**Background**

A rental firm hires out order-picking equipment to warehouses for their busy months. Its customers move goods in stacking crates. The firm wants a low mobile robot that drives under a crate rack, lifts it, carries it and sets it down, with a post at the front for the operator's screen and buttons. The rack is part of the order. Units change site every few weeks, get knocked, and are used by staff with an hour's training.

**Goals**

- Carry 300 kg on the lift, rack included; also half of that in the front or rear crates alone.
- Hold 16 crates, each 400 x 336 mm, stacking at 168.5 mm, with the lowest no more than 400 mm above the floor.
- Drive at 1.2 m/s, climb 5% ramps, and keep its driven wheels on the floor over 8 mm bumps and dips.
- Work eight hours on a charge: a third of the time laden, a third empty, a third at rest.
- Keep screen, start and emergency stop within a standing person's reach with the rack full; nothing above 1,350 mm.

**Constraints**

- The loaded unit passes an 800 mm doorway.
- Robot and empty rack together weigh at most 110 kg, for the van ramp.
- The post takes a 300 N push just below the screen.
- People are protected as ISO 3691-4 asks.
- Driven tyres and battery are changed on site, from outside, with hand tools.
- 200 units a year, at a factory cost of about EUR 9,000 and no more than EUR 60,000 of tooling.
- The maker has a general metal shop with machining, sheet work, welding, coating and electronic assembly. Suppliers cast, forge, extrude, grind, cut gears, and mould, form or print plastics and rubber.

## Design

**1. What the doorway and the crates fix**

Two crates side by side measure 672 mm across their short sides. Turned round they would measure 800 mm and fill the doorway. So the rack is 676 x 752 mm, with four layers of four crates. The robot should weigh about 80 kg. With 300 kg on it I reckon with 400 kg: 400 x 9.81 x (5% slope + 2% rolling) = 275 N of push. The hard case is 150 kg in the rear crates, centred 297 mm behind the drive axle.

**2. Under the rack, with a fixed plate**

A tug would add its own length ahead of the crates and swing them in turns. A turntable would let the robot turn under a standing load, but the crates' corners sweep a 522 mm radius and the post's back stands 311 mm from the centre. The plate is therefore fixed, with a 180 mm notch round the 140 mm post. The body is 457 mm wide over its wheel arches and passes between rack feet 608 mm apart.

**3. A lift that a rear load cannot jam**

One central screw with guide rods is the cheap layout. The rear load gives 1,472 N x 0.297 m = 437 N m. Across bushes 55 mm apart that is 7.9 kN at each level, and at friction 0.1 the bushes drag with 1.6 kN, more than the load weighs. Three 16 x 5 ball screws on a 120 mm radius take the moment as push and pull instead. The front one is pulled with 1.9 kN, so each screw stands in a pair of angular-contact bearings. Three 16 mm rods take only side loads.

Three synchronised motors would cost more than one gear. One 100 W motor with a 25:1 gearbox drives a 100-tooth gear and three 20-tooth pinions. Screws at 120 rpm lift 10 mm/s. Rated lift is 4.4 kN, which asks 4.4 kN x 5 mm / 2π = 3.5 N m before losses; the driver allows 7 and the gearbox is rated for 18. The load with plate is about 3.1 kN.

Travel is 51 mm between switches: 29 mm to pass under the rack and 22 mm to lift it. The rear feet overhang the castors by up to 240 mm, which costs 12 mm at the foot of a 5% ramp.

**4. Six supports on an uneven floor**

Two drive wheels amidships turn the robot on the spot, and four castors steady it. Fixed rigidly, a driven tyre would hang over a dip. Springs alone would need 371 N of braking / 0.6 grip = 618 N on the tyres, leaving 167 N of the empty robot on its castors. So each drive wheel shares a 10 mm steel rocker with a front castor. With the rocker level, a spring gives each tyre 306 N x 97/160 = 186 N, and the rocker adds part of the load: about 880 N on both tyres when evenly laden, an estimate. Three degrees each way over 248 mm is 13 mm, or about 10 after the frame's own tilt.

**5. Drives inside the wheels**

A motor that fits a 126 mm wheel gives 1.25 N m, so a 9:1 planetary reducer follows it. Each wheel has 10 N m rated; together they push 317 N against 275. At 1.2 m/s that is 330 W of the motors' 420. The reducer's bearing is rated for 3 kN; a tyre carrying its whole side bears 1.9.

The brakes give 2 x 1.3 N m x 9 / 0.063 m = 371 N. Much stronger ones would pitch a load in the front crates forward. The wheel is an aluminium bell under a cap, and comes off through the arch.

**6. A slot that sees all round**

One nose scanner cannot guard turning, lifting or reversing. Two scanners at opposite corners look through a 25 mm slot between cover and deck. The deck stands on four posts behind the slot's inner wall, and no payload passes through it. A safety controller picks the scanner field from wheel speed and cuts the drives.

**7. The post's root**

300 N at 930 mm gives 208 N m at the deck. Two ribs lead it back past the posts to a cross beam, which sees about 72 MPa. The post is an aluminium extrusion with 2.5 mm walls, and its leads run inside.

**8. Where weight and tooling money go**

Frame and rack are welded mild steel. The carrying plate and lift base are aluminium; in steel they would add about 18 kg and break the mass limit. Moulding the whole skin would use up the tooling budget. Flat and single-curved covers are therefore 1.5 mm sheet, the top cover is vacuum-formed, and only the front panel, wheel arch, head and bezel have injection moulds. One arch mould serves both sides.

**9. Energy and cables**

The mean draw is estimated at 100 W, so the 882 Wh pack lasts 8.8 h. It charges through rear contacts or a socket behind a side hatch. The battery's main lead follows the left web, and most signals the right. Hub leads have a bow for the rocker's travel.

**Making**

- Frame, deck, rocker arms, rack plates: laser-cut, some bent, welded. Pivot holes are reamed after welding.
- Rack tubes, ledges, runners: sawn.
- Covers: laser-cut, the curved ones rolled; 5.5 mm holes for M4 let them be set on the welded frame.
- Shafts, posts, columns, towers, housings, wheels: turned, with milling where needed; the shafts' running seats ground.
- Gears: hobbed. Lift base: all seats bored in one set-up, to hold the gear centres.
- Mast: extruded, sawn, drilled. Foot: milled.
- Moulded ABS: drafted walls, cross holes drilled afterwards.
- Hatch, latch, charge box, sensor pods, mast grommet: printed nylon, without tooling.
- Bought: castors, motors, reducers, brakes, ball screws, bearings, battery, drivers, scanners, cameras, screen, computer, safety controller, safety edges.

**Assembly**

1. Weld and coat the frame, rockers, deck, carriage and rack.
2. Fit posts, rockers, springs and castors; bolt in the hub drives from outside and add the wheels.
3. Build the lift on the bench, time its screws, and bolt it to four ledges.
4. Fit electronics, charge box and battery, then safety edges, rear panel and top cover.
5. Lower deck, scanners, post and head as one wired module; plug it in through the open nose and right side.
6. Close the nose and sides; add carriage and plate.

For service, a wheel needs six cap screws and six wheel screws, with the robot on blocks. The battery slides out rearward once the rear panel, two screws and its plugs are off, with the rear safety edge's lead held aside.

**Check**

- 300 kg: the lift meets it, rated 4.4 kN against 3.1 kN; the strength of plate, rack and frame is still to be worked out. Half loads: front to be tested; rear missed, as a reverse stop or a start up a 5% ramp may tip it. The rear crates' middle lies only 20 mm inside the pads' end and up to 61 mm behind the rear castors' wheels, so a start at 1 m/s² may tip the load back, above all up a 5% ramp. About those wheels 80 kg x 236 mm + 15 kg of rack x 132 mm - 150 kg x 61 mm = 11.7 kg m hold against some 122 kg m of mass times height, the robot's own middle being guessed 200 mm up. That is 9.6% of g. The ramp takes 5%. There the springs also lift the front castors, and the body leans back by 3 degrees x 160/236 = 2 degrees before the rockers meet their stops, which takes another 3.5%. So it would tip up the ramp at about 0.1 m/s², too little to start with. The wheel driver must be set to start forward at 0.2 m/s² at most, which isn't in the program yet and serves on the level only; with just the rear crates full, ramps must wait for the longer tail. The rack is held only by weight and friction, so drive ramps must never exceed 1 m/s². The brakes can stop robot and empty rack at up to 371 N / 94 kg = 3.9 m/s², so the pads' grip is to be worked out, and the rack given stops if it can slide.
- Crates: 16 held; lowest base at most 341 mm up, met.
- 1.2 m/s and 5%: met by calculation, with 317 N against 275, but the ramp is missed with only the rear crates full.
- 8 mm bumps: about 10 mm of travel; driving over them to be tested.
- Eight hours: not shown. 8 h x 100 W = 800 Wh leaves 9% of the pack on an estimated draw, with nothing set aside for ageing or the feet's mass. The draw is to be tested, and the pack enlarged if it falls short. Laden without a halt it lasts under six.
- Reach: top at 1,196 mm, met.
- Doorway: 684 mm over the rack's feet and about 710 mm over the fold-out ones, met.
- Mass: 94 kg estimated without the fold-out feet and the longer tail, about 104 kg with them, to be weighed. Only 6 kg under the limit on a guess, it isn't shown until feet, tail and crank are drawn.
- 300 N push: missed when empty, as the robot tips first: backwards at about 785 N x 236/930 = 200 N, and sideways sooner. The post's strength is to be tested; about 5 mm of give expected. Fold-out feet must widen the stance to 355 mm from the middle on every side; with a guessed 10 kg of feet and longer tail that should hold 883 N x 355/930 = 337 N. With an empty rack on it the robot would still tip at (785 N x 236 + 147 N x 132)/930 = 220 N, so the feet stay out there too, between the rack's legs, and fold only while the robot drives in or out; their drive, mass and height over bumps are to be worked out.
- ISO 3691-4: to be assessed. The gap between plate and deck closes to 2 mm without a fixed guard, so the lift runs only with the all-round field clear. The reversing field is 540 mm wide behind a rack of 684, so it must be widened or the rear legs given safety edges.
- Stopping: after the reaction time, brakes and rolling drag need 0.64 m on the level, but 1.14 m down a 5% ramp. The program's 1 m forward field is too short there and must be lengthened to 1.7 m. That would leave 0.56 m, or 0.47 s at 1.2 m/s, for the reaction, which is to be measured.
- Reverse stop with only the rear crates full: the tyres skid, so reverse is held to 0.3 m/s. Tipping back is to be tested. The skid brakes at about 1 m/s², enough to tip the load, so rear castors, plate and pads must reach at least 61 mm further back, on a longer and heavier tail, and the rack's rear bearer must move back with them.
- Lift brake: missed, with no hand release. Without power a caught hand or foot stays caught, so the lift needs a brake release and a crank that holds the load while the brake is off, both worked from outside.
- Site service: met as drawn, with twelve screws a wheel and the battery out over the rear rim; the feet and longer tail must leave both ways free.
- Cost: not costed, neither the EUR 9,000 a unit nor the EUR 60,000 of tooling; both sums are due before release. The single lift motor, sheet covers and shared arch mould serve it.

**Next**

The model below has none of these three yet, and each holds up its release:

1. Lay out the feet, then push the robot from every side, bare and with an empty rack.
2. Redraw the tail and the rack's rear bearer, then try reverse stops and forward starts on a ramp.
3. Choose a lift motor with a brake release, and find the crank a way in to the central gear, as the lowered carriage covers the motor's end.

design.py (build123d, millimetres) builds the pieces and their assembly, and ends with product, the parts list, where each made piece names the folder of its shop programs. Its other words: bodies: what moves as one, the first standing still; joins: how the copies of a body hold; joints: a tree, each at 0 in the pose drawn; stops: copies that meet at the end of a range; couples: gears, screws, belts and cables; followers: pushed along until they touch; rolls: how it runs on the floor; springs: their two ends; order: each copy with the way it comes from, and how far; show: about six seconds of the product at work; along: threaded on before the wire is fixed; prop: only held or worked on; carries: the load of its use; yearly: how many are made in a year; spec: the ratings, loads, sizes and flows of such a product; drives: what moves each axis; tools: tool points with their payload; unit: two parts of one bought reducer or screw; harnesses: wires and cables with their ends, holds and runs, cut to length. Part 1 of 4:

FILE: design.py
"""Latent lifting mobile robot for 300 kg, with operator mast, rack and crates.

The nose faces -y and the robot's left is +x. Frame and body pieces share the vehicle datum:
on the floor, midway between the drive wheels.
"""
import math
from functools import cache

from build123d import *


X, Y, Z = Vector(1, 0, 0), Vector(0, 1, 0), Vector(0, 0, 1)
SIDES = (1, -1)
CORNERS = ((1, -1), (-1, -1), (1, 1), (-1, 1))
STANDING = (Align.CENTER, Align.CENTER, Align.MIN)
CUT = Mode.SUBTRACT
CLEAR = {3: 3.4, 4: 4.5, 5: 5.5, 6: 6.6, 8: 9}  # ISO 273 clearance holes
PITCH = {3: 0.5, 4: 0.7, 5: 0.8, 6: 1, 8: 1.25}
DRAFT = 0.0175  # 1 degree

# Body in plan: straight flanks, a wide sweep, a short land and a corner at each end
HALF_WIDTH, FLANK, SWEEP_R, LAND, CORNER_R = 215, 240, 180, 4, 58
NOSE_SWEEP, TAIL_SWEEP = 28, 12
FLOOR_Z, FRAME_T = 24, 4
FLOOR_TOP = FLOOR_Z + FRAME_T
BUMPER_Z, SILL_Z, BROW_Z, CREASE_Z, ROOF_Z = 20, 43, 146, 153, 179
BUMPER_OUT, RIM_T, SKIN_T, ROOF_T = 12.5, 3, 1.5, 2.7
RIM_OUT = RIM_T - SKIN_T

# Frame
WEB_X, WEB_TOP, WEB_END = 130, 148, 296
WEB_OUT = WEB_X + FRAME_T
WEB_TIES = (-225, -165, -95, 45, 95, 165, 225)
WELL_X, WELL_HALF, DRIVE_WELL_HALF = 160, 76, 52
CASTOR_X, FRONT_CASTOR_Y, REAR_CASTOR_Y, CASTOR_WELL = 146, -248, 256, 114
CASTOR_H, CASTOR_D, CASTOR_TRAIL, CASTOR_BOLTS, CASTOR_PLATE, CASTOR_W, CASTOR_TRACK = 88, 65, 20, 54, 68, 18, 25
CASTOR_HOLES = [Vector(sx, sy) * CASTOR_BOLTS / 2 for sx, sy in CORNERS]
TOWER_T, TOWER_HALF, TOWER_IN, TOWER_OUT = 6, 63, 100, 180
TOWER_TOP = CASTOR_H + TOWER_T
HOUSE_IN, HOUSE_OUT, HOUSE_HALF, HOUSE_TOP = 81, 160, 62, 115
POST_X, POST_Y, POST_D = 112, 240, 20
LEDGE, LEDGE_L, LEDGE_Y = 26, 40, 125
LEDGE_X = WEB_X - LEDGE / 2
STAY_X, STAY_Y = 152, 203
RIB_Y, RIB_H, LID_HOLE, LID_SCREW_X = 148, 32, 50, 32
EDGE_LEAD_X, EDGE_LEAD_Z = -58, 35
TIE_BAR_Y, TIE_BAR_Z, TIE_BAR_T, TIE_PITCH = -276, 136, 3, 10

# Covers
COVER_SCREW_Y, LOW_SCREW_Z, HIGH_SCREW_Z = 234, 52, 140
COVER_HOLE = 5.5  # for M4: lets the covers be set on the welded frame
TAB_ANGLE, PANEL_ANGLE, PANEL_R, CHEEK_ANGLE, SEAM, BUTTON_DISH = 6, 14, 10, 18, 0.6, 1
GROOVE_W, GROOVE_DEEP = 1.5, 0.8
PANEL_RECESS, PANEL_T, PANEL_SEAT = 4.5, 3, 10
PANEL_LOW_X, PANEL_HIGH_X, PANEL_CORNER, REAR_SCREW_X = 83, 138, (195, -294), 120
STRIP_Z, STRIP_H, STRIP_TIP_H, STRIP_T, STRIP_SWEEP = 78, 14, 19, 1.5, 5
TAPE_W, TAPE_T, TAPE_END, TAPE_LEAD_X = 8, 1.4, -323, 50
BUTTON_X, BUTTON_Z, STOP_X, STOP_Z, CAMERA_Z, DEPTH_Z = (-84, -60), 118, 83, 115, 123, 62
ARCH_Z, ARCH_IN, ARCH_OUT, ARCH_PROUD, ARCH_FOOT = 70, 72, 91, 10, 141
ARCH_SCREW, FOOT_SCREW, ARCH_T, LINER = (76, 101), (107, 33), 2.5, 48
HATCH_Y, HATCH_END, HATCH_Z, HATCH_H, HINGE_X, KNUCKLE, LATCH_Y = 122, 191.5, 100, 70, 212.5, 10, 203
BOX_BACK, BOX_END, BOX_SCREWS = 192, 175, ((180, 135), (180, 166))
SOCKET_Y, BREAKER_Y, LATCH_STEM, LATCH_PEG_R, LATCH_TURN = 172, 143, 2, 9, 90
DOCK_Z, DOCK_X, DOCK_SCREW_X, DOCK_T = 95, 28, 56, 8

# Deck and scanners
DECK_Z, DECK_TOP, DECK_INSET, DECK_HOLE = 204, 239, 6, 304
DECK_UNDER = DECK_TOP - FRAME_T
CORE_Y, CORE_HALF_X, CORE_HALF_Y, CORE_R, CORE_BEVEL = -9, 176, 279, 60, 75
SCANNERS = ((-161, CORE_Y - 284, 45), (161, CORE_Y + 284, 225))
SCANNER_W, SCANNER_SCREWS, SCANNER_LEAD, GROMMET_D = 50, 36, 20, 18
PAN_T, SLOT_T, FRONT_SKIRT_T, SLOT_Z = 1, 2, 5, ROOF_Z + 1.5
PAN_SCREWS = [(sx * 190, sy * y) for sx, sy in CORNERS for y in (90, 240)] + [(136, -328), (-136, 298)]
DECK_RIB_X, DECK_RIB_T, DECK_RIB_H, DECK_BEAM_Y = 70, 6, 29, -164

# Drive wheel, along its axis from the drum's inner edge
WHEEL_D, WHEEL_X, DRUM_D, DRUM_BORE, DRUM_W, CAP_TOP, CAP_SCREW_R, CAP_SEAT = 126, 162, 116, 100, 46, 56, 54.5, 48.5
CAP_SEAT_D, CAP_PILOT, AXLE_Z = 7, 84, WHEEL_D / 2
HUB_D, HUB_SPIGOT, HUB_PILOT, HUB_BOLT_R, HUB_BOLT_Z = 96, 74, 76, 42.5, 34
HUB_BACK, HUB_FLOOR, HUB_SEAT, HUB_END, HUB_LEAD_R, HUB_LEAD_D = -26, -18, -16, 16, 29, 7.5
STATOR_D, STACK_Z, STACK_L, WINDING_D, WINDING_L, ROTOR_BORE = 70, -8, 18, 66, 5, 40
SENSOR_BOARD_Z, POLE_RING_T = STACK_Z - WINDING_L - 2.5, 2.5
HUB_RATIO, SUN_END, SUN_BORE, SUN_FLATS, OUTPUT_Z, OUTPUT_PILOT, WHEEL_BOLT_R, DISC_TOP = 9, 30, 8, 6, 42, 25, 20, 48
BRAKE_L, BRAKE_BOLT_R, BRAKE_DISC_Z, BRAKE_FLATS = 24, 20.5, -35, 8

# Rockers: each carries a drive wheel and a front castor. The pivots lie 57 ahead of the front crates' middle, so that no load stands ahead of
# the body's supports. A spring presses each tyre down with 190 N wherever the load stands, and the rocker adds a share of that load:
# the tyres bear 510 N of the empty robot and 880 N of the laden one. 3 degrees each way are 10 of bump or dip under a wheel.
PIVOT_Y, PIVOT_Z, ROCK = -160, AXLE_Z, 3
ARM_X, ARM_T, ARM_LOW, ARM_SADDLE, ARM_CROWN = WHEEL_X + HUB_BACK, HUB_SEAT - HUB_BACK, 38, 70, 118
SEAT_T, SEAT_END, SEAT_TONGUE = 8, -180, 14
SPRING_D, SPRING_WIRE, SPRING_COILS, SPRING_FREE, SPRING_L = 20, 3, 11, 80, 60  # 15.3 N/mm: 306 N as fitted, 385 N on the buffer
SPRING_X, SPRING_Y, SPRING_SEAT, SHELF_T, PEG_D, PEG_H = 147, -63, 22, 6, 13, 4
SPRING_Z = ARM_SADDLE + SHELF_T
SHELF_Z = SPRING_Z + SPRING_L
PIN_D, PIN_TIP_D, BUSH_D, BUSH_FLANGE, PIVOT_D, PIVOT_PLAY = 16, 12, 18, 1, 26, 0.25
LUG_X, LUG_T, KEEPER_Y = 201, 8, PIVOT_Y - 14
PIVOT_X = WEB_OUT + PIVOT_PLAY + BUSH_FLANGE
PIVOT_L = LUG_X - PIVOT_PLAY - BUSH_FLANGE - PIVOT_X
BUFFER_W, BUFFER_L, BUFFER_T, BUFFER_Y = 14, 20, 10, -19

# Lift
LIFT_R, SCREW_ANGLES, GUIDE_ANGLES, MOTOR_ANGLE = 120, (270, 30, 150), (330, 90, 210), 300
LIFT_DOWN, LIFT_UP = 55, 2
BASE_Z, BASE_T, BASE_W, BASE_L = FLOOR_TOP + LEDGE, 20, 256, 292
WAIST_X, WAIST_W = 106, 58
BASE_TOP = BASE_Z + BASE_T
MODULE, GEAR_TEETH, PINION_TEETH, BACKLASH = 2, 100, 20, 0.15
GEAR_Z, GEAR_W, PINION_Z, PINION_W, PINION_L, KEY_W, KEYWAY_W, KEYWAY_TO = 38, 12, 37, 14, 21, 4, 4.03, 7.8
GEAR_HOLE_R, GEAR_HOLE_D = 60, 44
THRUST_D, THRUST_W, RETAINER_R, RETAINER_T = 28, 8, 18.5, 3
MOTOR_SINK, MOTOR_SEAT_D, MOTOR_PILOT, MOTOR_BOLT_R = 12, 43, 25, 17
SPIGOT_D, SPIGOT_L, STUB_D = 24, 10, 16
NUT_TOP, NUT_BOLT_R = 198, 19  # DIN 69051 flanged nut 16 x 5
COLLAR_T = 4
PLATE_Z, PLATE_T, PAD_T, NOTCH_HALF, NOTCH_Y = 296, 8, 3, 90, -286
PAD_X, PAD_Y, PAD_W, PAD_L = 154, 18, 44, 598
CARRIAGE_T, CARRIAGE_D, CARRIAGE_BORE, SHROUD_Z = 10, 289, 190, 253
CARRIAGE_Z = PLATE_Z - CARRIAGE_T
GUIDE_L, GUIDE_BUSH_L, GUIDE_SEAT = 145, 25, 80
TOWER_H = CARRIAGE_Z - LIFT_DOWN - BASE_TOP

# Electrics
BOARD_L, BOARD_W, BOARD_T, BOARD_Y, STANDOFF_H = 150, 130, 1.6, -223, 30
BOARD_Z = FLOOR_TOP + STANDOFF_H
BOARD_HOLES, FUSE_PEG = [(x, y) for x in (-69, 0, 69) for y in (-35, 60)], (63, 30.6)
LAMP_L, LAMP_W, LAMP_HOLES, LAMP_Y, LAMP_BACK = 140, 11, (-64, 64), 176, 11
# The pack's 49 cells 21700 of 5 Ah (7S7P) stand in seven staggered rows at a pitch of 22.5, and take 168 x 139 x 75 with holders and strips.
# BMS, fuses and sockets lie in the stepped bay over them.
BATTERY_W, BATTERY_L, BATTERY_H, BATTERY_Y, BATTERY_FOOT, BATTERY_STEP = 180, 148, 100, 227, 16, (32, 20)
RUNNER, RUNNER_X, RUNNER_L = 16, 72, BATTERY_L + BATTERY_FOOT
BATTERY_Z, BATTERY_BACK = FLOOR_TOP + RUNNER, BATTERY_Y + BATTERY_L / 2
STRAP_Y, STRAP_W, STRAP_SCREW_X = 166, 20, BATTERY_W / 2 + 16
WHEEL_DRIVER, EAR, EAR_T = (136, 96, 32), 6, 3
COMPUTER_SIZE, COMPUTER_AT = (90, 80, 40), (122, 74)
LIFT_DRIVER_SIZE, SAFETY_SIZE, LIFT_DRIVER_AT = (78, 38, 36), (78, 38, 74), (-126, 118)
SPEAKER, SPEAKER_AT = (40, 40, 28), (-179, -110)
IMU, IMU_AT = (26, 22, 12), (-64, -46)

# Mast and head
MAST_HALF, MAST_FRONT, MAST_BACK, MAST_BOW, MAST_T, MAST_TOP = 70, -367, -311, 20.5, 2.5, 948
MAST_SCREW_X, MAST_SCREW_Z, MAST_SEAT, MAST_CAMERA_Z = 37, (222, 266, 930), -358, 842
FLANGE_T, FOOT_H, FOOT_Y, FOOT_WINDOW = 4, 40, -332, (56, 26)
FOOT_BOLTS = [(sx * 52, FOOT_Y + sy * 9) for sx, sy in CORNERS]
CHIN_Z, SCREEN_Y, SCREEN_Z, HEAD_TOP, HEAD_T, LEAN = 962, -444, 1003, 1174, 3, 20
JAW_Y, JAW_Z, SPIGOT_H = -459, 1020, 30
BEZEL_W, BEZEL_H, BEZEL_T, GLASS_W, GLASS_H, GLASS_MID = 241, 182, 17, 234, 163, 85
HEAD_BUTTON_X, HEAD_BUTTON_Y, SIDE_BUTTON, SIDE_WAY = 55, -352, (83.5, -358, 1080), (0.94, 0.255, -0.215)
ROOF_PLUG_Y, ROOF_PLUG_D = -346, 20
BEZEL_SCREWS = [(s * x, y) for x, y in ((86, 13), (110, 98)) for s in SIDES]
VESA = [(sx * 37.5, sy * 37.5) for sx, sy in CORNERS]  # VESA 75

# Rack and crates
RACK_W, RACK_L, RACK_Y, TUBE, TUBE_T, RACK_LIFT = 676, 752, 96, 30, 2, 23
RACK_Z = PLATE_Z + PLATE_T + PAD_T
BEARERS, GUSSET, SHOE_H, SOLE_T = (10, 302), 48, 34, 2
CRATE_L, CRATE_W, CRATE_PITCH, CRATE_FOOT, CRATE_Y = 400, 336, 168.5, 8.5, 97
CRATE_Z = RACK_Z + TUBE + SKIN_T


# ---------------------------------------------------------------- shared features

def polar(r, angle, z=0):
    return Vector(r * math.cos(math.radians(angle)), r * math.sin(math.radians(angle)), z)


def at(point, way=Z, across=None):
    """A place whose z axis points along way."""
    return Location(Plane(origin=point, x_dir=across, z_dir=way))


def spot(place, x=0, y=0, z=0):
    return (place * Pos(x, y, z)).position


def facing(place, x=0, y=0, z=1):
    return spot(place, x, y, z) - place.position


def boss(start, way, d, length, mode=Mode.ADD):
    with Locations(at(start, way)):
        Cylinder(d / 2, length, align=STANDING, mode=mode)


def drill(start, way, d, depth):
    boss(start, way, d, depth, CUT)


def tapped(start, way, size, depth):
    """A blind thread, with its tap drill three pitches deeper."""
    drill(start, way, size, depth)
    drill(start, way, size - PITCH[size], depth + 3 * PITCH[size])


def countersink(start, way, size, depth):
    """A clearance hole with the seat of an ISO 10642 head."""
    drill(start, way, CLEAR[size], depth)
    with Locations(at(start, way)):
        Cone(1.12 * size, size / 2, 0.62 * size, align=STANDING, mode=CUT)


def block(x0, x1, y0, y1, z0, z1, mode=Mode.ADD):
    with Locations(((x0 + x1) / 2, (y0 + y1) / 2, (z0 + z1) / 2)):
        Box(abs(x1 - x0), abs(y1 - y0), abs(z1 - z0), mode=mode)


def pad(sketch, start, end, plane=Plane.XY, mode=Mode.ADD):
    """Extrudes a sketch between two heights above a plane."""
    extrude(plane.offset(start) * sketch, end - start, dir=plane.z_dir, mode=mode)


def drafted(sketch, start, end, plane=Plane.XY, mode=Mode.ADD, draft=1):
    """Like pad, narrowing from start to end."""
    face = (plane.offset(start) * sketch).face()
    way = plane.z_dir * math.copysign(1, end - start)
    extrude(face if face.normal_at().dot(way) > 0 else -face, abs(end - start), taper=draft, mode=mode)


def stud(start, way, d, length, mode=Mode.ADD):
    """A moulded boss or bore, which widens by its draft along way."""
    with Locations(at(start, way)):
        Cone(d / 2, d / 2 + DRAFT * length, length, align=STANDING, mode=mode)


def drilled(moulding, holes):
    with BuildPart() as piece:
        add(moulding)
        for hole in holes:
            drill(*hole)
    return piece.part


def outline(points):
    with BuildSketch() as sketch:
        with BuildLine():
            Polyline(*points, close=True)
        make_face()
    return sketch.sketch


def rounded(w, h, r, x=0, y=0):
    with BuildSketch() as sketch:
        with Locations((x, y)):
            if 2 * r < min(w, h):
                RectangleRounded(w, h, r)
            else:
                SlotOverall(max(w, h), min(w, h), rotation=0 if w > h else 90)
    return sketch.sketch


def spin(profile, mode=Mode.ADD):
    """Revolves (diameter, z) steps about z, solid to the axis."""
    points = [(0, profile[0][1]), *((d / 2, z) for d, z in profile), (0, profile[-1][1])]
    revolve(Plane.XZ * outline(points), Axis.Z, mode=mode)


def bar(d, length, edge=0.5):
    """The profile of a plain round piece with both ends chamfered."""
    return [(d - 2 * edge, 0), (d, edge), (d, length - edge), (d - 2 * edge, length)]


def ring(bore, d, length, z=0):
    with BuildPart() as piece:
        boss((0, 0, z), Z, d, length)
        drill((0, 0, z), Z, bore, length)
    return piece.part


def stations(path, shift=0):
    """The straights (two points) and arcs (three) of a path, shifted to its left.
    A path is (start, heading, moves); a move is a length, or (radius, angle turned to the left)."""
    here, heading, out = Vector(*path[0]), path[1], []
    for move in path[2]:
        left = polar(1, heading + 90)
        if isinstance(move, tuple):
            r, angle = math.copysign(*move), move[1]
            centre = here + left * r
            out.append([centre - polar(r - shift, heading + 90 + angle * f) for f in (0, 0.5, 1)])
            heading += angle
            here = centre - polar(r, heading + 90)
        else:
            out.append([here + left * shift, here + polar(move, heading) + left * shift])
            here += polar(move, heading)
    return out


def edges_of(segments):
    return [Edge.make_line(*points) if len(points) == 2 else Edge.make_three_point_arc(*points) for points in segments]


def closed(segments):
    with BuildSketch() as sketch:
        make_face(edges_of(segments))
    return sketch.sketch


def folded(path, t):
    """The section of a bent sheet that lies left of the path."""
    face, back = stations(path), stations(path, t)
    return closed([*face, *back, [face[0][0], back[0][0]], [face[-1][-1], back[-1][-1]]])


def corner_centre(sweep):
    return Vector(HALF_WIDTH - SWEEP_R, FLANK) + polar(SWEEP_R - CORNER_R, sweep) + polar(LAND, sweep + 90)


def round_end(sweep, out=0):
    corner = [(SWEEP_R + out, sweep), LAND, (CORNER_R + out, 90 - sweep)]
    return [*corner, 2 * corner_centre(sweep).X, *corner[::-1]]


def end_path(end, out, start):
    """Round the nose (end -1) or the tail (end 1), from one flank to the other."""
    moves = round_end(TAIL_SWEEP if end > 0 else NOSE_SWEEP, out)
    return (end * (HALF_WIDTH + out), end * start), 90 * end, [FLANK - start, *moves, FLANK - start]


@cache
def plan(out=0, nose_back=0, tail_back=0):
    """The body's outline, grown by out, with its ends drawn back."""
    flank = 2 * FLANK - nose_back - tail_back
    moves = [flank, *round_end(TAIL_SWEEP, out), flank, *round_end(NOSE_SWEEP, out)]
    return closed(stations(((HALF_WIDTH + out, nose_back - FLANK), 90, moves)))


def hull(rows, mode=Mode.ADD):
    """Lofts the body's outline through rows of (z, growth, nose back, tail back)."""
    loft([Plane.XY.offset(z) * plan(*sizes) for z, *sizes in rows], ruled=True, mode=mode)


def on_sweep(sx, sy, angle, out, z):
    """A place on one of the four sweeps, facing outward, with its y upward."""
    n = polar(1, angle)
    p = Vector(HALF_WIDTH - SWEEP_R, FLANK) + n * (SWEEP_R + out)
    return wall((sx * p.X, sy * p.Y, z), Vector(sx * n.X, sy * n.Y, 0))


def wall(point, way):
    return at(point, way, Z.cross(way))


NOSE_Y = -corner_centre(NOSE_SWEEP).Y - CORNER_R
TAIL_Y = corner_centre(TAIL_SWEEP).Y + CORNER_R
PANEL_Y = NOSE_Y + PANEL_RECESS
DECK_FRONT = NOSE_Y + DECK_INSET
SIDE_VIEW = Plane.YZ
FRONT_VIEW = Plane.XZ


# ---------------------------------------------------------------- welded frame

CASTORS = [Pos(sx * CASTOR_X, REAR_CASTOR_Y if sy > 0 else FRONT_CASTOR_Y) for sx, sy in CORNERS]


def make_floor_plate():
    with BuildPart() as piece:
        pad(plan(-SKIN_T), 0, FRAME_T)
        for s in SIDES:
            pad(rounded(120, 2 * WELL_HALF, 5, s * (WELL_X + 60)), 0, FRAME_T, mode=CUT)
            pad(rounded(60, 2 * DRIVE_WELL_HALF, 3, s * (WEB_OUT + 30)), 0, FRAME_T, mode=CUT)
            drill((s * STRAP_SCREW_X, STRAP_Y), Z, 4, FRAME_T)
            drill(polar(LIFT_R, MOTOR_ANGLE) + X * s * LID_SCREW_X, Z, 4, FRAME_T)
            drill((SPEAKER_AT[0], SPEAKER_AT[1] + s * (SPEAKER[0] / 2 + EAR)), Z, 4, FRAME_T)
        for place in CASTORS:
            drill(place.position, Z, CASTOR_WELL, FRAME_T)
        drill(polar(LIFT_R, MOTOR_ANGLE), Z, LID_HOLE, FRAME_T)  # passes the lift motor's pinion and screws
        for point in BOX_SCREWS:
            drill(point, Z, 4, FRAME_T)
        for x, y in BOARD_HOLES:
            drill((x, BOARD_Y + y), Z, 3, FRAME_T)
        for k in range(-1, 2):  # sound slots, and air slots under the side bays
            for s in SIDES:
                pad(rounded(30, 5, 2.5, s * SPEAKER_AT[0], SPEAKER_AT[1] + 10 * k), 0, FRAME_T, mode=CUT)
        for k in range(-2, 3):
            pad(rounded(40, 5, 2.5, -172, COMPUTER_AT[0] + 14 * k), 0, FRAME_T, mode=CUT)
    return piece.part


def make_service_lid():
    with BuildPart() as piece:
        pad(rounded(2 * LID_SCREW_X + 14, LID_HOLE + 10, 8), 0, SKIN_T)
        for s in SIDES:
            drill((s * LID_SCREW_X, 0), Z, CLEAR[4], SKIN_T)
    return piece.part


def make_cross_rib():
    """Stiffens the floor and shuts off the gear room."""
    with BuildPart() as piece:
        block(-WEB_X, WEB_X, 0, RIB_H, 0, RIM_T)
    return piece.part


def make_web():
    """Lies in its own xy: x along the robot, y upward. Its fingers rest on a castor tower and a wheel house."""
    rear, front = ([(s * leg, FLOOR_TOP), (s * leg, top), (s * WEB_END, top), (s * WEB_END, WEB_TOP - 12), (s * (WEB_END - 12), WEB_TOP)]
                   for s, leg, top in ((1, REAR_CASTOR_Y - TOWER_HALF, TOWER_TOP), (-1, POST_Y - HOUSE_HALF, HOUSE_TOP)))
    with BuildPart() as piece:
        pad(outline(rear + front[::-1]), 0, FRAME_T)
        pad(rounded(WAIST_W, 168, 26, 0, FLOOR_TOP), 0, FRAME_T, mode=CUT)  # passes the wheel's brake and lead
        drill((PIVOT_Y, PIVOT_Z), Z, PIN_TIP_D, FRAME_T)
        for y in WEB_TIES:
            pad(rounded(12, 5, 2.5, y, WEB_TOP - 8.5), 0, FRAME_T, mode=CUT)
        for size, (y, z) in ((COMPUTER_SIZE, COMPUTER_AT), (LIFT_DRIVER_SIZE, LIFT_DRIVER_AT)):
            for s in SIDES:
                drill((y + s * (size[0] / 2 + EAR), z), Z, 4, FRAME_T)
    return piece.part


TOWER_LEG = TOWER_TOP - FLOOR_TOP - 14
TOWER_PATH = ((TOWER_HALF, FLOOR_TOP), 90, [TOWER_LEG, (14, 90), 2 * TOWER_HALF - 28, (14, 90), TOWER_LEG])


def make_castor_tower():
    """About the castor's swivel axis; a post hole at each side lets one piece serve both rear corners."""
    with BuildPart() as piece:
        pad(folded(TOWER_PATH, TOWER_T), TOWER_IN - CASTOR_X, TOWER_OUT - CASTOR_X, SIDE_VIEW)
        for point in CASTOR_HOLES:
            drill(point + Z * CASTOR_H, Z, 6, TOWER_T)
        for s in SIDES:
            countersink((POST_X - CASTOR_X, s * (REAR_CASTOR_Y - POST_Y), CASTOR_H), Z, 6, TOWER_T)
    return piece.part


HOUSE_PATH = ((HOUSE_OUT - POST_X, HOUSE_TOP), 180, [HOUSE_OUT - HOUSE_IN - 8, (8, 90), HOUSE_TOP - FLOOR_TOP - 8])


def make_wheel_house():
    """About its deck post. Walls a front castor off from the power board, and stops its rocker."""
    with BuildPart() as piece:
        pad(folded(HOUSE_PATH, FRAME_T), -HOUSE_HALF, HOUSE_HALF, FRONT_VIEW)
        drill((0, 0, HOUSE_TOP), -Z, CLEAR[6], FRAME_T)
    return piece.part


def make_pivot_lug():
    """Lies like the web, and carries the outer end of a rocker's pin."""
    with BuildPart() as piece:
        block(KEEPER_Y - 9, PIVOT_Y + 17, FLOOR_TOP, PIVOT_Z + 16, 0, LUG_T)
        fillet(piece.edges().filter_by(Axis.Z).group_by(Axis.Y)[-1], 8)
        drill((PIVOT_Y, PIVOT_Z), Z, PIN_D, LUG_T)
        drill((KEEPER_Y, PIVOT_Z), Z, 5, LUG_T)
    return piece.part


def make_floor_doubler():
    """Welded all round under the floor: leads a lug's load in under the web, the cross rib and the lift's ledge."""
    inner, outer, front, back = WEB_X - LEDGE - 2, LUG_X + LUG_T + 2, PIVOT_Y - 26, PIVOT_Y + 33
    with BuildPart() as piece:
        pad(outline([(inner, -96), (140, -96), (WELL_X, back), (outer, back), (outer, front), (inner, front)]), -FRAME_T / 2, FRAME_T / 2)
        fillet(piece.edges().filter_by(Axis.Z), 4)
        with Locations((-SPEAKER_AT[0], SPEAKER_AT[1] - SPEAKER[0] / 2 - EAR)):
            Hole(3)
    return piece.part


def rim(end):
    with BuildPart() as piece:
        pad(folded(end_path(end, RIM_OUT, WELL_HALF), RIM_T), BUMPER_Z + 1, SILL_Z)
        for s in SIDES:
            drill((s * (HALF_WIDTH + RIM_OUT), end * FOOT_SCREW[0], FOOT_SCREW[1]), X * -s, 3, RIM_T)
        drill((EDGE_LEAD_X, end * 300, EDGE_LEAD_Z), Y * end, 7, 70)  # for the safety edge's cable sleeve
    return piece.part


def make_front_rim():
    return rim(-1)


def make_rear_rim():
    return rim(1)


def upright(half, top, screws):
    with BuildPart() as piece:
        block(-half, half, FLOOR_TOP, top, -FRAME_T, 0)
        fillet(piece.edges().filter_by(Axis.Z).group_by(Axis.Y)[-1], 3)
        block(-8, 8, FLOOR_TOP, FLOOR_TOP + 8, -FRAME_T, 0)
        for z in screws:
            drill((0, z), -Z, 4, FRAME_T)
    return piece.part


def make_cover_post():
    return upright(8, BROW_Z - 0.2, (LOW_SCREW_Z, HIGH_SCREW_Z))


def make_cover_tab():
    return upright(6, LOW_SCREW_Z + 8, (LOW_SCREW_Z,))


STAY_PATH = ((30, ROOF_Z - ROOF_T), 180, [22, (8, 90), 40])


def make_cover_stay():
    with BuildPart() as piece:
        pad(folded(STAY_PATH, FRAME_T), -9, 9, FRONT_VIEW)
        drill((STAY_X - WEB_OUT, 0, ROOF_Z - ROOF_T), -Z, 4, FRAME_T)
    return piece.part


def make_lift_ledge():
    with BuildPart() as piece:
        Box(LEDGE, LEDGE_L, LEDGE)
        Hole(4)
    return piece.part


def make_tie_bar():
    with BuildPart() as piece:
        Box(2 * WEB_X, 20, TIE_BAR_T)
        for k in range(-12, 12):
            pad(rounded(4, 10, 2, (k + 0.5) * TIE_PITCH), -TIE_BAR_T, TIE_BAR_T, mode=CUT)
    return piece.part


STRAP_RISE = RUNNER + BATTERY_H - 3.5
STRAP_PATH = ((-BATTERY_W / 2 - 24.5, 0), 0, [20, (3, 90), STRAP_RISE, (1.5, -90), BATTERY_W, (1.5, -90), STRAP_RISE, (3, 90), 20])


def make_battery_runner():
    """On two of these the battery slides out under its strap and over the rear rim."""
    with BuildPart() as piece:
        Box(RUNNER, RUNNER_L, RUNNER)
        with Locations((0, BATTERY_L / 2)):
            Hole(2)
    return piece.part


def make_battery_strap():
    with BuildPart() as piece:
        pad(folded(STRAP_PATH, SKIN_T), -STRAP_W / 2, STRAP_W / 2, FRONT_VIEW)
        for s in SIDES:
            drill((s * STRAP_SCREW_X, 0), Z, COVER_HOLE, SKIN_T)
    return piece.part


POST_L, SHORT_POST_L = DECK_UNDER - TOWER_TOP, DECK_UNDER - HOUSE_TOP


def post(length):
    with BuildPart() as piece:
        spin(bar(POST_D, length))
        tapped((0, 0, 0), Z, 6, 14)
        tapped((0, 0, length), -Z, 5, 15)
    return piece.part


def make_deck_post():
    return post(POST_L)


def make_short_post():
    return post(SHORT_POST_L)


# ---------------------------------------------------------------- twin-wheel castors, bought

def make_castor_plate():
    with BuildPart() as piece:
        pad(rounded(CASTOR_PLATE, CASTOR_PLATE, 7), CASTOR_H - 4, CASTOR_H)
        boss((0, 0, CASTOR_H - 10), Z, 54, 6)
        for point in CASTOR_HOLES:
            drill(point + Z * CASTOR_H, -Z, CLEAR[6], 4)
    return piece.part


def make_castor_fork():
    """One leg between two wheels, which roll against each other as it swivels."""
    crown, hub, reach = CASTOR_H - 19, CASTOR_D / 2, (CASTOR_TRACK + CASTOR_W) / 2
    leg = outline([(-26, crown), (21, crown), (10 - CASTOR_TRAIL, hub - 10), (-10 - CASTOR_TRAIL, hub - 10), (-13 - CASTOR_TRAIL, hub + 5)])
    with BuildPart() as piece:
        spin([(56, crown), (56, crown + 6), (52, crown + 8.9)])
        pad(leg, -3.3, 3.3, SIDE_VIEW)
        for s in SIDES:
            boss((0, -CASTOR_TRAIL, hub), X * s, 12, reach)
            boss((s * reach, -CASTOR_TRAIL, hub), X * -s, 18, 1.8)
    return piece.part


def make_castor_wheel():
    with BuildPart() as piece:
        Cylinder(CASTOR_D / 2, CASTOR_W)
        fillet(piece.edges().filter_by(GeomType.CIRCLE), 6)
        drill((0, 0, CASTOR_W / 2), -Z, 24, 2)
        Hole(6.04)
    return piece.part


# ---------------------------------------------------------------- rockers

SEAT_TOP, SEAT_FRONT = CASTOR_H + SEAT_T, FRONT_CASTOR_Y - CASTOR_PLATE / 2 - 2
ARM_NOSE = FRONT_CASTOR_Y + CASTOR_PLATE / 2 + 2
ARM = [(ARM_NOSE, CASTOR_H), (ARM_NOSE, 72), (-192, 60), (-180, ARM_LOW), (-48, ARM_LOW), (-26, 17), (26, 17), (48, ARM_LOW), (48, 92), (22, ARM_CROWN),
       (-32, ARM_CROWN), (-46, 98), (-46, ARM_SADDLE + 4), (-50, ARM_SADDLE), (-78, ARM_SADDLE), (-104, 86), (-150, 86), (-172, SEAT_TOP), (SEAT_END, SEAT_TOP), (SEAT_END, CASTOR_H)]
SPRING_PEG = [(PEG_D, -SHELF_T), (PEG_D, PEG_H - 1), (PEG_D - 2, PEG_H)]
HUB_BOLTS = [polar(HUB_BOLT_R, 45 + 90 * k) for k in range(4)]
REDUCER_SCREWS = [X * s * HUB_BOLT_R for s in SIDES]


def make_rocker_arm():
    """Lies like the web. The hub drive sits in its bore, the spring in its saddle, the castor's seat on its nose."""
    with BuildPart() as piece:
        pad(outline(ARM), 0, ARM_T)
        drill((PIVOT_Y, PIVOT_Z), Z, PIVOT_D + 0.2, ARM_T)
        drill((0, AXLE_Z), Z, HUB_SPIGOT + 0.3, ARM_T)
        for point in HUB_BOLTS:
            drill(point + Y * AXLE_Z, Z, 5, ARM_T)
    return piece.part


def make_castor_seat():
    """About the castor's swivel axis."""
    with BuildPart() as piece:
        for width, end in ((CASTOR_PLATE, SEAT_END - SEAT_TONGUE), (2 * SEAT_TONGUE, SEAT_END)):
            pad(rounded(width, end - SEAT_FRONT, 6, 0, (end + SEAT_FRONT) / 2 - FRONT_CASTOR_Y), 0, SEAT_T)
        with Locations(*CASTOR_HOLES):
            Hole(3)
    return piece.part


def make_pivot_tube():
    with BuildPart() as piece:
        boss((0, 0, 0), Z, PIVOT_D, PIVOT_L)
        spin([(BUSH_D + 2, 0), (BUSH_D, 1), (BUSH_D, PIVOT_L - 1), (BUSH_D + 2, PIVOT_L)], CUT)  # H7 for two wrapped bushes
    return piece.part


FLANGED_BUSH_COMPOSITE_BORE = 16  # shaft diameter
FLANGED_BUSH_COMPOSITE_OD = 18  # housing bore
FLANGED_BUSH_COMPOSITE_L = 17  # length in all, flange included
FLANGED_BUSH_COMPOSITE_FLANGE = 24  # flange diameter
FLANGED_BUSH_COMPOSITE_WALL = 1.0  # wall and flange thickness
FLANGED_BUSH_COMPOSITE_CH = 0.6  # length of the 20 degree lead-in outside


def make_flanged_bush_composite_bush():
    lead = FLANGED_BUSH_COMPOSITE_CH * math.tan(math.radians(20))
    with BuildPart() as bush:
        with Locations((0, 0, FLANGED_BUSH_COMPOSITE_WALL - FLANGED_BUSH_COMPOSITE_L)):
            Cylinder(FLANGED_BUSH_COMPOSITE_OD / 2, FLANGED_BUSH_COMPOSITE_L, align=(Align.CENTER, Align.CENTER, Align.MIN))
        chamfer(bush.edges().filter_by(GeomType.CIRCLE).sort_by(Axis.Z)[0], FLANGED_BUSH_COMPOSITE_CH, lead, reference=bush.faces().filter_by(GeomType.CYLINDER)[0])
        Cylinder(FLANGED_BUSH_COMPOSITE_FLANGE / 2, FLANGED_BUSH_COMPOSITE_WALL, align=(Align.CENTER, Align.CENTER, Align.MIN))
        Cylinder(FLANGED_BUSH_COMPOSITE_BORE / 2, 3 * FLANGED_BUSH_COMPOSITE_L, mode=Mode.SUBTRACT)
        fillet(bush.edges().filter_by(GeomType.CIRCLE).group_by(Axis.Z)[-1].sort_by(SortBy.RADIUS)[0], 0.9 * FLANGED_BUSH_COMPOSITE_WALL)  # the bend
        with Locations((0, -FLANGED_BUSH_COMPOSITE_FLANGE / 2, 0)):
            Box(0.1 + 0.008 * FLANGED_BUSH_COMPOSITE_OD, FLANGED_BUSH_COMPOSITE_FLANGE, 3 * FLANGED_BUSH_COMPOSITE_L, mode=Mode.SUBTRACT)  # the joint
    return bush.part


PIN_L = LUG_X + LUG_T - WEB_OUT
PIVOT_PIN = [(PIN_TIP_D - 1, -FRAME_T - 0.5), (PIN_TIP_D - 0.04, -FRAME_T), (PIN_TIP_D - 0.04, 0), (PIN_D - 1, 0), (PIN_D - 0.04, 1),
             (PIN_D - 0.04, PIN_L - 0.5), (PIN_D - 1, PIN_L)]


def make_pivot_pin():
    """A washer clamps its shoulder to the web; the thread takes a puller."""
    with BuildPart() as piece:
        spin(PIVOT_PIN)
        tapped((0, 0, PIN_L), -Z, 6, 10)
    return piece.part


def make_spring_lug():
    """Welded into the arm's saddle, under the spring."""
    with BuildPart() as piece:
        pad(rounded(SPRING_SEAT, SPRING_SEAT, 2), -SHELF_T, 0)
        Hole(PEG_D / 2 + 0.1)
    return piece.part


def make_spring_shelf():
    """Welded to the web over the spring; its tail carries the buffer for the wheel's rise."""
    with BuildPart() as piece:
        block(WEB_OUT - SPRING_X, SPRING_X - WEB_OUT, -SPRING_SEAT / 2, BUFFER_Y + BUFFER_L / 2 + 2 - SPRING_Y, 0, SHELF_T)
        Hole(PEG_D / 2 + 0.1)
    return piece.part


def make_spring_peg():
    """Plug-welded from behind; centres an end of the spring."""
    with BuildPart() as piece:
        spin(SPRING_PEG)
    return piece.part


def make_rocker_spring():
    return ring(SPRING_D - 2 * SPRING_WIRE, SPRING_D, SPRING_L)


def make_rocker_buffer():
    with BuildPart() as piece:
        pad(rounded(BUFFER_W, BUFFER_L, 2), 0, BUFFER_T)
    return piece.part


# ---------------------------------------------------------------- geared hub drives

STACK_END, BEARING_END = STACK_Z + STACK_L, HUB_BACK + 6
HOUSING = [(HUB_SPIGOT - 2, HUB_BACK), (HUB_SPIGOT, HUB_BACK + 1), (HUB_SPIGOT, HUB_SEAT), (HUB_D, HUB_SEAT), (HUB_D, HUB_END),
           (HUB_PILOT - 0.04, HUB_END), (HUB_PILOT - 0.04, HUB_END + 1.5), (HUB_PILOT - 1, HUB_END + 2)]
HOUSING_ROOM = [(WINDING_D + 2, HUB_FLOOR), (WINDING_D + 2, STACK_Z), (STATOR_D + 0.05, STACK_Z), (STATOR_D + 0.05, HUB_END + 1.5), (STATOR_D + 1, HUB_END + 2)]
HOUSING_SEAT = [(23, HUB_BACK), (22, HUB_BACK + 0.5), (22, BEARING_END), (19, BEARING_END), (19, HUB_FLOOR)]  # 6900 bearing, H7: its outer ring slides in
ROTOR_SHAFT = [(8.9, BRAKE_DISC_Z - 3), (9.9, BRAKE_DISC_Z - 2), (9.9, HUB_BACK - 1), (10.005, HUB_BACK - 0.5), (10.005, BEARING_END), (13, BEARING_END),
               (13, STACK_Z - 4), (19, STACK_Z - 4), (19.96, STACK_Z - 3.5), (19.96, STACK_Z), (ROTOR_BORE - 1, STACK_Z), (ROTOR_BORE - 0.04, STACK_Z + 0.5),
               (ROTOR_BORE - 0.04, STACK_END), (44, STACK_END), (44, STACK_END + 2), (13, STACK_END + 2), (13, HUB_END), (SUN_BORE - 0.04, HUB_END),
               (SUN_BORE - 0.04, SUN_END - 3), (SUN_BORE - 1, SUN_END - 2)]  # k5 under the bearing
SHAFT_FLATS = ((BRAKE_FLATS - 0.06, ROTOR_SHAFT[0][1], HUB_BACK - 3), (SUN_FLATS - 0.06, ROTOR_SHAFT[-1][1], HUB_END + 2))
DRUM = [*bar(DRUM_D, DRUM_W), (CAP_PILOT - 0.15, DRUM_W), (CAP_PILOT - 0.15, DISC_TOP - 0.5), (CAP_PILOT - 1, DISC_TOP)]
DRUM_ROOM = [(DRUM_BORE + 2, 0), (DRUM_BORE, 1), (DRUM_BORE, OUTPUT_Z), (OUTPUT_PILOT + 1, OUTPUT_Z), (OUTPUT_PILOT, OUTPUT_Z + 0.5), (OUTPUT_PILOT, DISC_TOP + 1)]
CAP = [(121, DRUM_W), (121, 49.5), (98, CAP_TOP)]
CAP_ROOM = [(CAP_PILOT + 1, DRUM_W), (CAP_PILOT, DRUM_W + 0.5), (CAP_PILOT, CAP_TOP - 3)]
BRAKE_BOLTS = [polar(BRAKE_BOLT_R, 30 + 120 * k) for k in range(3)]
WHEEL_BOLTS = [polar(WHEEL_BOLT_R, 60 * k) for k in range(6)]


def flatted(d, across):
    with BuildSketch() as sketch:
        Circle(d / 2)
        Rectangle(across, d + 2, mode=Mode.INTERSECT)
    return sketch.sketch


def make_motor_housing():
    """Stands still inside the wheel, and leads the stator's heat into the rocker"""
    with BuildPart() as piece:
        spin(HOUSING)
        spin(HOUSING_SEAT + HOUSING_ROOM, CUT)
        drill((0, HUB_LEAD_R, HUB_BACK), Z, HUB_LEAD_D, HUB_FLOOR - HUB_BACK)
        for point in HUB_BOLTS:
            drill(point + Z * HUB_SEAT, Z, CLEAR[5], HUB_END - HUB_SEAT)
        for point in REDUCER_SCREWS:
            tapped(point + Z * HUB_END, -Z, 5, 14)
        for point in BRAKE_BOLTS:
            drill(point + Z * HUB_BACK, Z, 3, HUB_FLOOR - HUB_BACK)
    return piece.part


def make_rotor_shaft():
    """Two flats at each end drive the brake's disc and the reducer's sun"""
    with BuildPart() as piece:
        spin(ROTOR_SHAFT)
        for across, tip, root in SHAFT_FLATS:
            for s in SIDES:
                block(s * across / 2, s * 6, -6, 6, tip, root, CUT)
    return piece.part


def make_wheel_drum():
    """A bell over the drive: with the cap off, six screws free it and its tyre through the wheel arch."""
    with BuildPart() as piece:
        spin(DRUM)
        spin(DRUM_ROOM, CUT)
        for point in WHEEL_BOLTS:
            drill(point + Z * OUTPUT_Z, Z, CLEAR[5], DISC_TOP - OUTPUT_Z)
        for k in range(6):
            tapped(polar(CAP_SCREW_R, 30 + 60 * k, DRUM_W), -Z, 3, 9)
    return piece.part


def make_wheel_cap():
    with BuildPart() as piece:
        spin(CAP)
        spin(CAP_ROOM, CUT)
        with Locations((0, 0, CAP_TOP)), PolarLocations(CAP_SCREW_R, 6, 30):
            CounterBoreHole(CLEAR[3] / 2, CAP_SEAT_D / 2, CAP_TOP - CAP_SEAT)
    return piece.part


def make_tyre():
    with BuildPart() as piece:
        boss((0, 0, 1), Z, WHEEL_D, DRUM_W - 1)
        fillet(piece.edges().filter_by(GeomType.CIRCLE), 2.5)
        Hole(DRUM_D / 2)
    return piece.part


def make_hub_stator():
    """Lamination stack, end windings, and a board with the Hall sensors and the encoder's head"""
    with BuildPart() as piece:
        spin([(WINDING_D, SENSOR_BOARD_Z), (WINDING_D, STACK_Z), (STATOR_D, STACK_Z), (STATOR_D, STACK_END), (WINDING_D, STACK_END), (WINDING_D, STACK_END + WINDING_L)])
        Hole(25.5)
        block(-6, 6, -27, -13, SENSOR_BOARD_Z, STACK_Z - POLE_RING_T - 1)
    return piece.part


def make_hub_rotor():
    with BuildPart() as piece:
        boss((0, 0, STACK_Z), Z, 49.8, STACK_L)
        Hole(ROTOR_BORE / 2)
        with Locations((0, 0, STACK_Z + STACK_L / 2)), PolarLocations(25, 20):
            Box(4, 1, STACK_L, mode=CUT)
    return piece.part


def make_reducer_case():
    with BuildPart() as piece:
        spin([(HUB_D, HUB_END), (HUB_D, OUTPUT_Z - 3), (HUB_D - 2, OUTPUT_Z - 2)])
        spin([(HUB_PILOT, HUB_END), (HUB_PILOT, HUB_END + 2.5), (16.1, HUB_END + 2.5), (16.1, SUN_END), (56.1, SUN_END), (56.1, OUTPUT_Z)], CUT)
        with Locations(*(point + Z * OUTPUT_Z for point in HUB_BOLTS + REDUCER_SCREWS)):
            CounterBoreHole(CLEAR[5] / 2, 4.6, OUTPUT_Z - HUB_BOLT_Z)
    return piece.part


def make_reducer_sun():
    with BuildPart() as piece:
        boss((0, 0, HUB_END), Z, 16, SUN_END - HUB_END)
        drill((0, 0, HUB_END), Z, SUN_BORE, 2.5)
        pad(flatted(SUN_BORE, SUN_FLATS), HUB_END, SUN_END - 1, mode=CUT)
    return piece.part


def make_reducer_flange():
    with BuildPart() as piece:
        spin([(56, SUN_END + 0.1), (56, OUTPUT_Z), (OUTPUT_PILOT - 0.04, OUTPUT_Z), (OUTPUT_PILOT - 0.04, OUTPUT_Z + 3), (OUTPUT_PILOT - 1, OUTPUT_Z + 4)])
        with Locations(*WHEEL_BOLTS):
            Hole(2.5)
    return piece.part


def make_brake_body():
    """Friction plate, sprung armature and coil in one case, with the air gap set by its maker"""
    with BuildPart() as piece:
        boss((0, 0, HUB_BACK), -Z, 48, BRAKE_L)
        drill((0, 0, HUB_BACK), -Z, 18, 14)
        drill((0, 0, BRAKE_DISC_Z - 0.05), Z, 36, 3.1)
        with Locations(*BRAKE_BOLTS):
            Hole(CLEAR[3] / 2)
    return piece.part


def make_brake_disc():
    """Floats on the shaft's flats, between the armature and the friction plate"""
    with BuildPart() as piece:
        boss((0, 0, BRAKE_DISC_Z), Z, 35, 3)
        pad(flatted(10, BRAKE_FLATS), BRAKE_DISC_Z, HUB_BACK, mode=CUT)
    return piece.part


# ---------------------------------------------------------------- lift

def gear_outline(teeth):
    """20 degree involute teeth, the first one on +x."""
    pitch = MODULE * teeth / 2
    base, root, tip = pitch * math.cos(math.radians(20)), pitch - 1.25 * MODULE, pitch + MODULE

    def involute(r):
        angle = math.acos(min(base / r, 1))
        return math.tan(angle) - angle

    def flank(r, middle, side):
        return polar(r, middle + side * math.degrees((math.pi * MODULE / 2 - BACKLASH) / (2 * pitch) + involute(pitch) - involute(r)))

    segments, radii, step = [], (max(base, root), pitch, tip), 360 / teeth
    for k in range(teeth):
        for side in SIDES:
            segments.append([flank(r, k * step, side) for r in radii])
            if base > root:
                segments.append([flank(root, k * step, side), flank(base, k * step, side)])
        segments.append([flank(tip, k * step, -1), flank(tip, k * step, 1)])
        segments.append([flank(root, k * step, 1), flank(root, (k + 1) * step, -1)])
    return closed(segments)


def on_lift(angle, z, turn=0):
    return Pos(polar(LIFT_R, angle, z)) * Rot(0, 0, angle + turn)


def in_mesh(angle, z):
    """A pinion's place, turned so that its teeth fall into the central gear's gaps."""
    return on_lift(angle, z, (angle * GEAR_TEETH / PINION_TEETH + 180 / PINION_TEETH) % (360 / PINION_TEETH))


def round_about(place, r, count, first=0):
    return [place * Pos(polar(r, first + 360 * k / count)) for k in range(count)]

def make_lift_base():
    with BuildPart() as piece:
        pad(rounded(BASE_W, BASE_L, 10), 0, BASE_T)
        for s in SIDES:
            pad(rounded(60, WAIST_W, 8, s * (WAIST_X + 30)), 0, BASE_T, mode=CUT)  # clears a wheel's brake
            tapped((0, s * (WHEEL_DRIVER[0] / 2 + EAR), BASE_T), -Z, 4, 10)
            tapped((IMU_AT[0], IMU_AT[1] + s * (IMU[0] / 2 + EAR), BASE_T), -Z, 4, 10)
            tapped((BRACKET_X - 13, -LIFT_R + s * 8, BASE_T), -Z, 4, 10)
        for sx, sy in CORNERS:
            drill((sx * LEDGE_X, sy * LEDGE_Y), Z, CLEAR[8], BASE_T)
        Hole(STUB_D / 2)
        with Locations(*(polar(LIFT_R, a, BASE_T) for a in SCREW_ANGLES)):
            CounterBoreHole(12, THRUST_D / 2, 2 * THRUST_W)  # two 7001 bearings
        with Locations(*(polar(LIFT_R, a, BASE_T) for a in GUIDE_ANGLES)):
            CounterBoreHole(CLEAR[8] / 2, SPIGOT_D / 2, SPIGOT_L)
        with Locations(polar(LIFT_R, MOTOR_ANGLE, BASE_T)):
            CounterBoreHole(MOTOR_PILOT / 2, MOTOR_SEAT_D / 2, MOTOR_SINK)
        for a in SCREW_ANGLES:
            for place in round_about(on_lift(a, BASE_T), RETAINER_R, 3, 60):
                tapped(place.position, -Z, 4, 10)
        for place in round_about(on_lift(MOTOR_ANGLE, 0), MOTOR_BOLT_R, 4, 45):
            drill(place.position, Z, CLEAR[4], BASE_T)
    return piece.part


GEAR_D, PINION_D = MODULE * (GEAR_TEETH + 2), MODULE * (PINION_TEETH + 2)
GEAR_BLANK = [(GEAR_D, 0), (GEAR_D, GEAR_W), (56, GEAR_W), (56, GEAR_W + 2)]
GEAR_SEAT = [(43, 0), (41.98, 0.5), (41.98, GEAR_W), (36, GEAR_W), (36, GEAR_W + 2)]  # 6004 bearing, N7
PINION_BLANK = [(PINION_D, 0), (PINION_D, PINION_W), (21, PINION_W), (21, PINION_L - 2), (17.5, PINION_L)]
GEAR_STUB = [(19, 0), (19.99, 0.5), (19.99, 11.8), (26, 11.8), (26, 15.8), (STUB_D + 0.04, 15.8), (STUB_D + 0.04, 33), (15, 34.5)]


def make_central_gear():
    with BuildPart() as piece:
        pad(gear_outline(GEAR_TEETH), 0, GEAR_W)
        spin(GEAR_BLANK[2:])
        spin(GEAR_SEAT, CUT)
        with PolarLocations(GEAR_HOLE_R, 6):
            Hole(GEAR_HOLE_D / 2)
    return piece.part


def make_pinion():
    with BuildPart() as piece:
        pad(gear_outline(PINION_TEETH), 0, PINION_W)
        spin(PINION_BLANK[2:])
        Hole(6)
        block(0, KEYWAY_TO, -KEYWAY_W / 2, KEYWAY_W / 2, 0, PINION_L, CUT)  # DIN 6885 key 4 x 4
    return piece.part


def make_gear_stub():
    with BuildPart() as piece:
        spin(GEAR_STUB)
        tapped((0, 0, 0), Z, 8, 13)
    return piece.part


def make_bearing_retainer():
    with BuildPart() as piece:
        Cylinder(24.5, RETAINER_T, align=STANDING)
        Hole(12)
        with PolarLocations(RETAINER_R, 3, 60):
            Hole(CLEAR[4] / 2)
    return piece.part


def make_key():
    with BuildPart() as piece:
        pad(rounded(KEY_W, 14, 2, 0, PINION_Z + 9.5), 3.5, 7.5, SIDE_VIEW)
    return piece.part


SCREW_TOP = NUT_TOP + LIFT_UP


def make_ball_screw():
    with BuildPart() as piece:
        spin([(11, 30), (12, 30.5), (12, BASE_TOP), (16, BASE_TOP), (16, SCREW_TOP)])
        add(make_key(), mode=CUT)
        drill((0, 0, SCREW_TOP), -Z, 6, 14)
    return piece.part


def make_ball_nut():
    with BuildPart() as piece:
        spin([(28, -50), (28, -10), (48, -10), (48, 0)])
        block(-30, 30, -20, 20, -50, 0, Mode.INTERSECT)
        Hole(8.03)
        with Locations(*(polar(s * NUT_BOLT_R, a) for s in SIDES for a in (-45, 0, 45))):
            Hole(CLEAR[5] / 2)
    return piece.part


def make_stop_collar():
    return ring(CLEAR[6], 18, COLLAR_T)


COLUMN_L, COLUMN_BORE, COLUMN_DEEP = CARRIAGE_Z - NUT_TOP, 20, 68
COLUMN = [(47, 0), (48, 0.5), (48, 7.5), (47, 8), (27, 8), (27, COLUMN_L - 0.5), (26, COLUMN_L)]
GUIDE_TOWER = [(23, 0.5 - SPIGOT_L), (SPIGOT_D - 0.03, 1 - SPIGOT_L), (SPIGOT_D - 0.03, 0), (34, 0), (34, TOWER_H - 1), (32, TOWER_H)]
GUIDE_ROD, GUIDE_BUSH = bar(15.95, GUIDE_L, 1), bar(20.04, GUIDE_BUSH_L)


def make_lift_column():
    with BuildPart() as piece:
        spin(COLUMN)
        drill((0, 0, 0), Z, COLUMN_BORE, COLUMN_DEEP)
        Hole(4)
        with PolarLocations(NUT_BOLT_R, 4, 45):
            Hole(2.5)
    return piece.part


def make_guide_tower():
    with BuildPart() as piece:
        spin(GUIDE_TOWER)
        drill((0, 0, TOWER_H), -Z, 20, GUIDE_SEAT)
        drill((0, 0, TOWER_H), -Z, 17, GUIDE_L + 2)
        Hole(4)
    return piece.part


def make_guide_bush():
    with BuildPart() as piece:
        spin(GUIDE_BUSH)
        Hole(8)
    return piece.part


def make_guide_rod():
    with BuildPart() as piece:
        spin(GUIDE_ROD)
        tapped((0, 0, GUIDE_L), -Z, 8, 18)
    return piece.part


MOTOR_Z = BASE_TOP - MOTOR_SINK


def make_lift_motor():
    """Planetary gearbox, servo motor, brake and encoder cap"""
    with BuildPart() as piece:
        spin([(MOTOR_PILOT - 0.04, MOTOR_Z - 2), (MOTOR_PILOT - 0.04, MOTOR_Z), (42, MOTOR_Z), (42, MOTOR_Z + 52)])
        pad(rounded(42, 42, 5), MOTOR_Z + 52, MOTOR_Z + 62)
        pad(rounded(40, 40, 7), MOTOR_Z + 62, MOTOR_Z + 142)
        spin([(38, MOTOR_Z + 142), (38, MOTOR_Z + 160), (34, MOTOR_Z + 162)])
        block(20, 23, -7, 7, MOTOR_Z + 92, MOTOR_Z + 108)
        drill((0, 0, MOTOR_Z - 2), Z, 15.1, 22)
        for k in range(4):
            drill(polar(MOTOR_BOLT_R, 45 + 90 * k, MOTOR_Z), Z, 4, 10)
    return piece.part


def make_lift_motor_shaft():
    with BuildPart() as piece:
        spin([(12, PINION_Z + 0.2), (12, PINION_Z + PINION_L), (15, PINION_Z + PINION_L), (15, MOTOR_Z + 19.9)])
        add(make_key(), mode=CUT)
        drill((0, 0, PINION_Z), Z, 5, 12)
    return piece.part


# The sensors see the edge of a nut or column flange 3 before each end stop
BRACKET_X, SWITCH_Z = -39.5, (NUT_TOP + 8 + LIFT_UP - 3, NUT_TOP - 10 - LIFT_DOWN + 3)
BRACKET_PATH = ((-21, 0), 0, [17, (4, 90), SWITCH_Z[0] - BASE_TOP + 7])


def make_switch_bracket():
    with BuildPart() as piece:
        pad(folded(BRACKET_PATH, 2), -14, 14, FRONT_VIEW)
        for s, z in zip(SIDES, SWITCH_Z):
            drill((-13, s * 8), Z, CLEAR[4], 2)
            drill((0, 0, z - BASE_TOP), -X, 8.3, 2)
    return piece.part


def make_limit_switch():
    with BuildPart() as piece:
        spin([(7, -16), (8, -15.5), (8, 14.5)])
    return piece.part


def make_carriage():
    with BuildPart() as piece:
        Cylinder(CARRIAGE_D / 2, CARRIAGE_T, align=STANDING)
        Hole(CARRIAGE_BORE / 2)
        for a in SCREW_ANGLES + GUIDE_ANGLES:
            drill(polar(LIFT_R, a), Z, CLEAR[8], CARRIAGE_T)  # rods and columns find their places before they are tightened
        with PolarLocations(LIFT_R, 6):
            Hole(4)
    return piece.part


SHROUD_PATH = ((0, CARRIAGE_D / 2 + SKIN_T), 180, [(CARRIAGE_D / 2 + SKIN_T, 359.8)])


def make_shroud():
    """Raised, it leaves the columns in view over the deck. The lift runs only while the scanners' all-round field is clear."""
    with BuildPart() as piece:
        pad(folded(SHROUD_PATH, SKIN_T), 0, PLATE_Z - 3 - SHROUD_Z)
    return piece.part


def make_carrying_plate():
    with BuildPart() as piece:
        pad(plan(-DECK_INSET + 1), 0, PLATE_T)
        pad(rounded(2 * NOTCH_HALF, 120, 10, 0, NOTCH_Y - 60), 0, PLATE_T, mode=CUT)
        for k in range(6):
            countersink(polar(LIFT_R, 60 * k, PLATE_T), -Z, 8, PLATE_T)
        for a in SCREW_ANGLES + GUIDE_ANGLES:
            drill(polar(LIFT_R, a), Z, 17, PLATE_T)
    return piece.part


def make_plate_pad():
    with BuildPart() as piece:
        pad(rounded(PAD_W, PAD_L, 6), 0, PAD_T)
    return piece.part


# ---------------------------------------------------------------- covers

ROOF_OPENINGS = ((340, 380, 12, 0, 0), (190, 530, 12, 0, -15))
CREASE_IN, ROOF_IN, ROOF_BACK = SKIN_T + 0.65, 25, (32, 14)


def roof_seam(end):
    """The floor (x, z) of the groove that carries a side seam on over the bevel."""
    line = []
    for f in (-0.1, 0.2, 0.5, 0.8, 1.1):
        sweep_in = SWEEP_R - math.sqrt(SWEEP_R ** 2 - (f * ROOF_BACK[end > 0]) ** 2)
        line.append((HALF_WIDTH - CREASE_IN - f * (ROOF_IN - CREASE_IN) - sweep_in, CREASE_Z + f * (ROOF_Z - CREASE_Z) - GROOVE_DEEP))
    return line
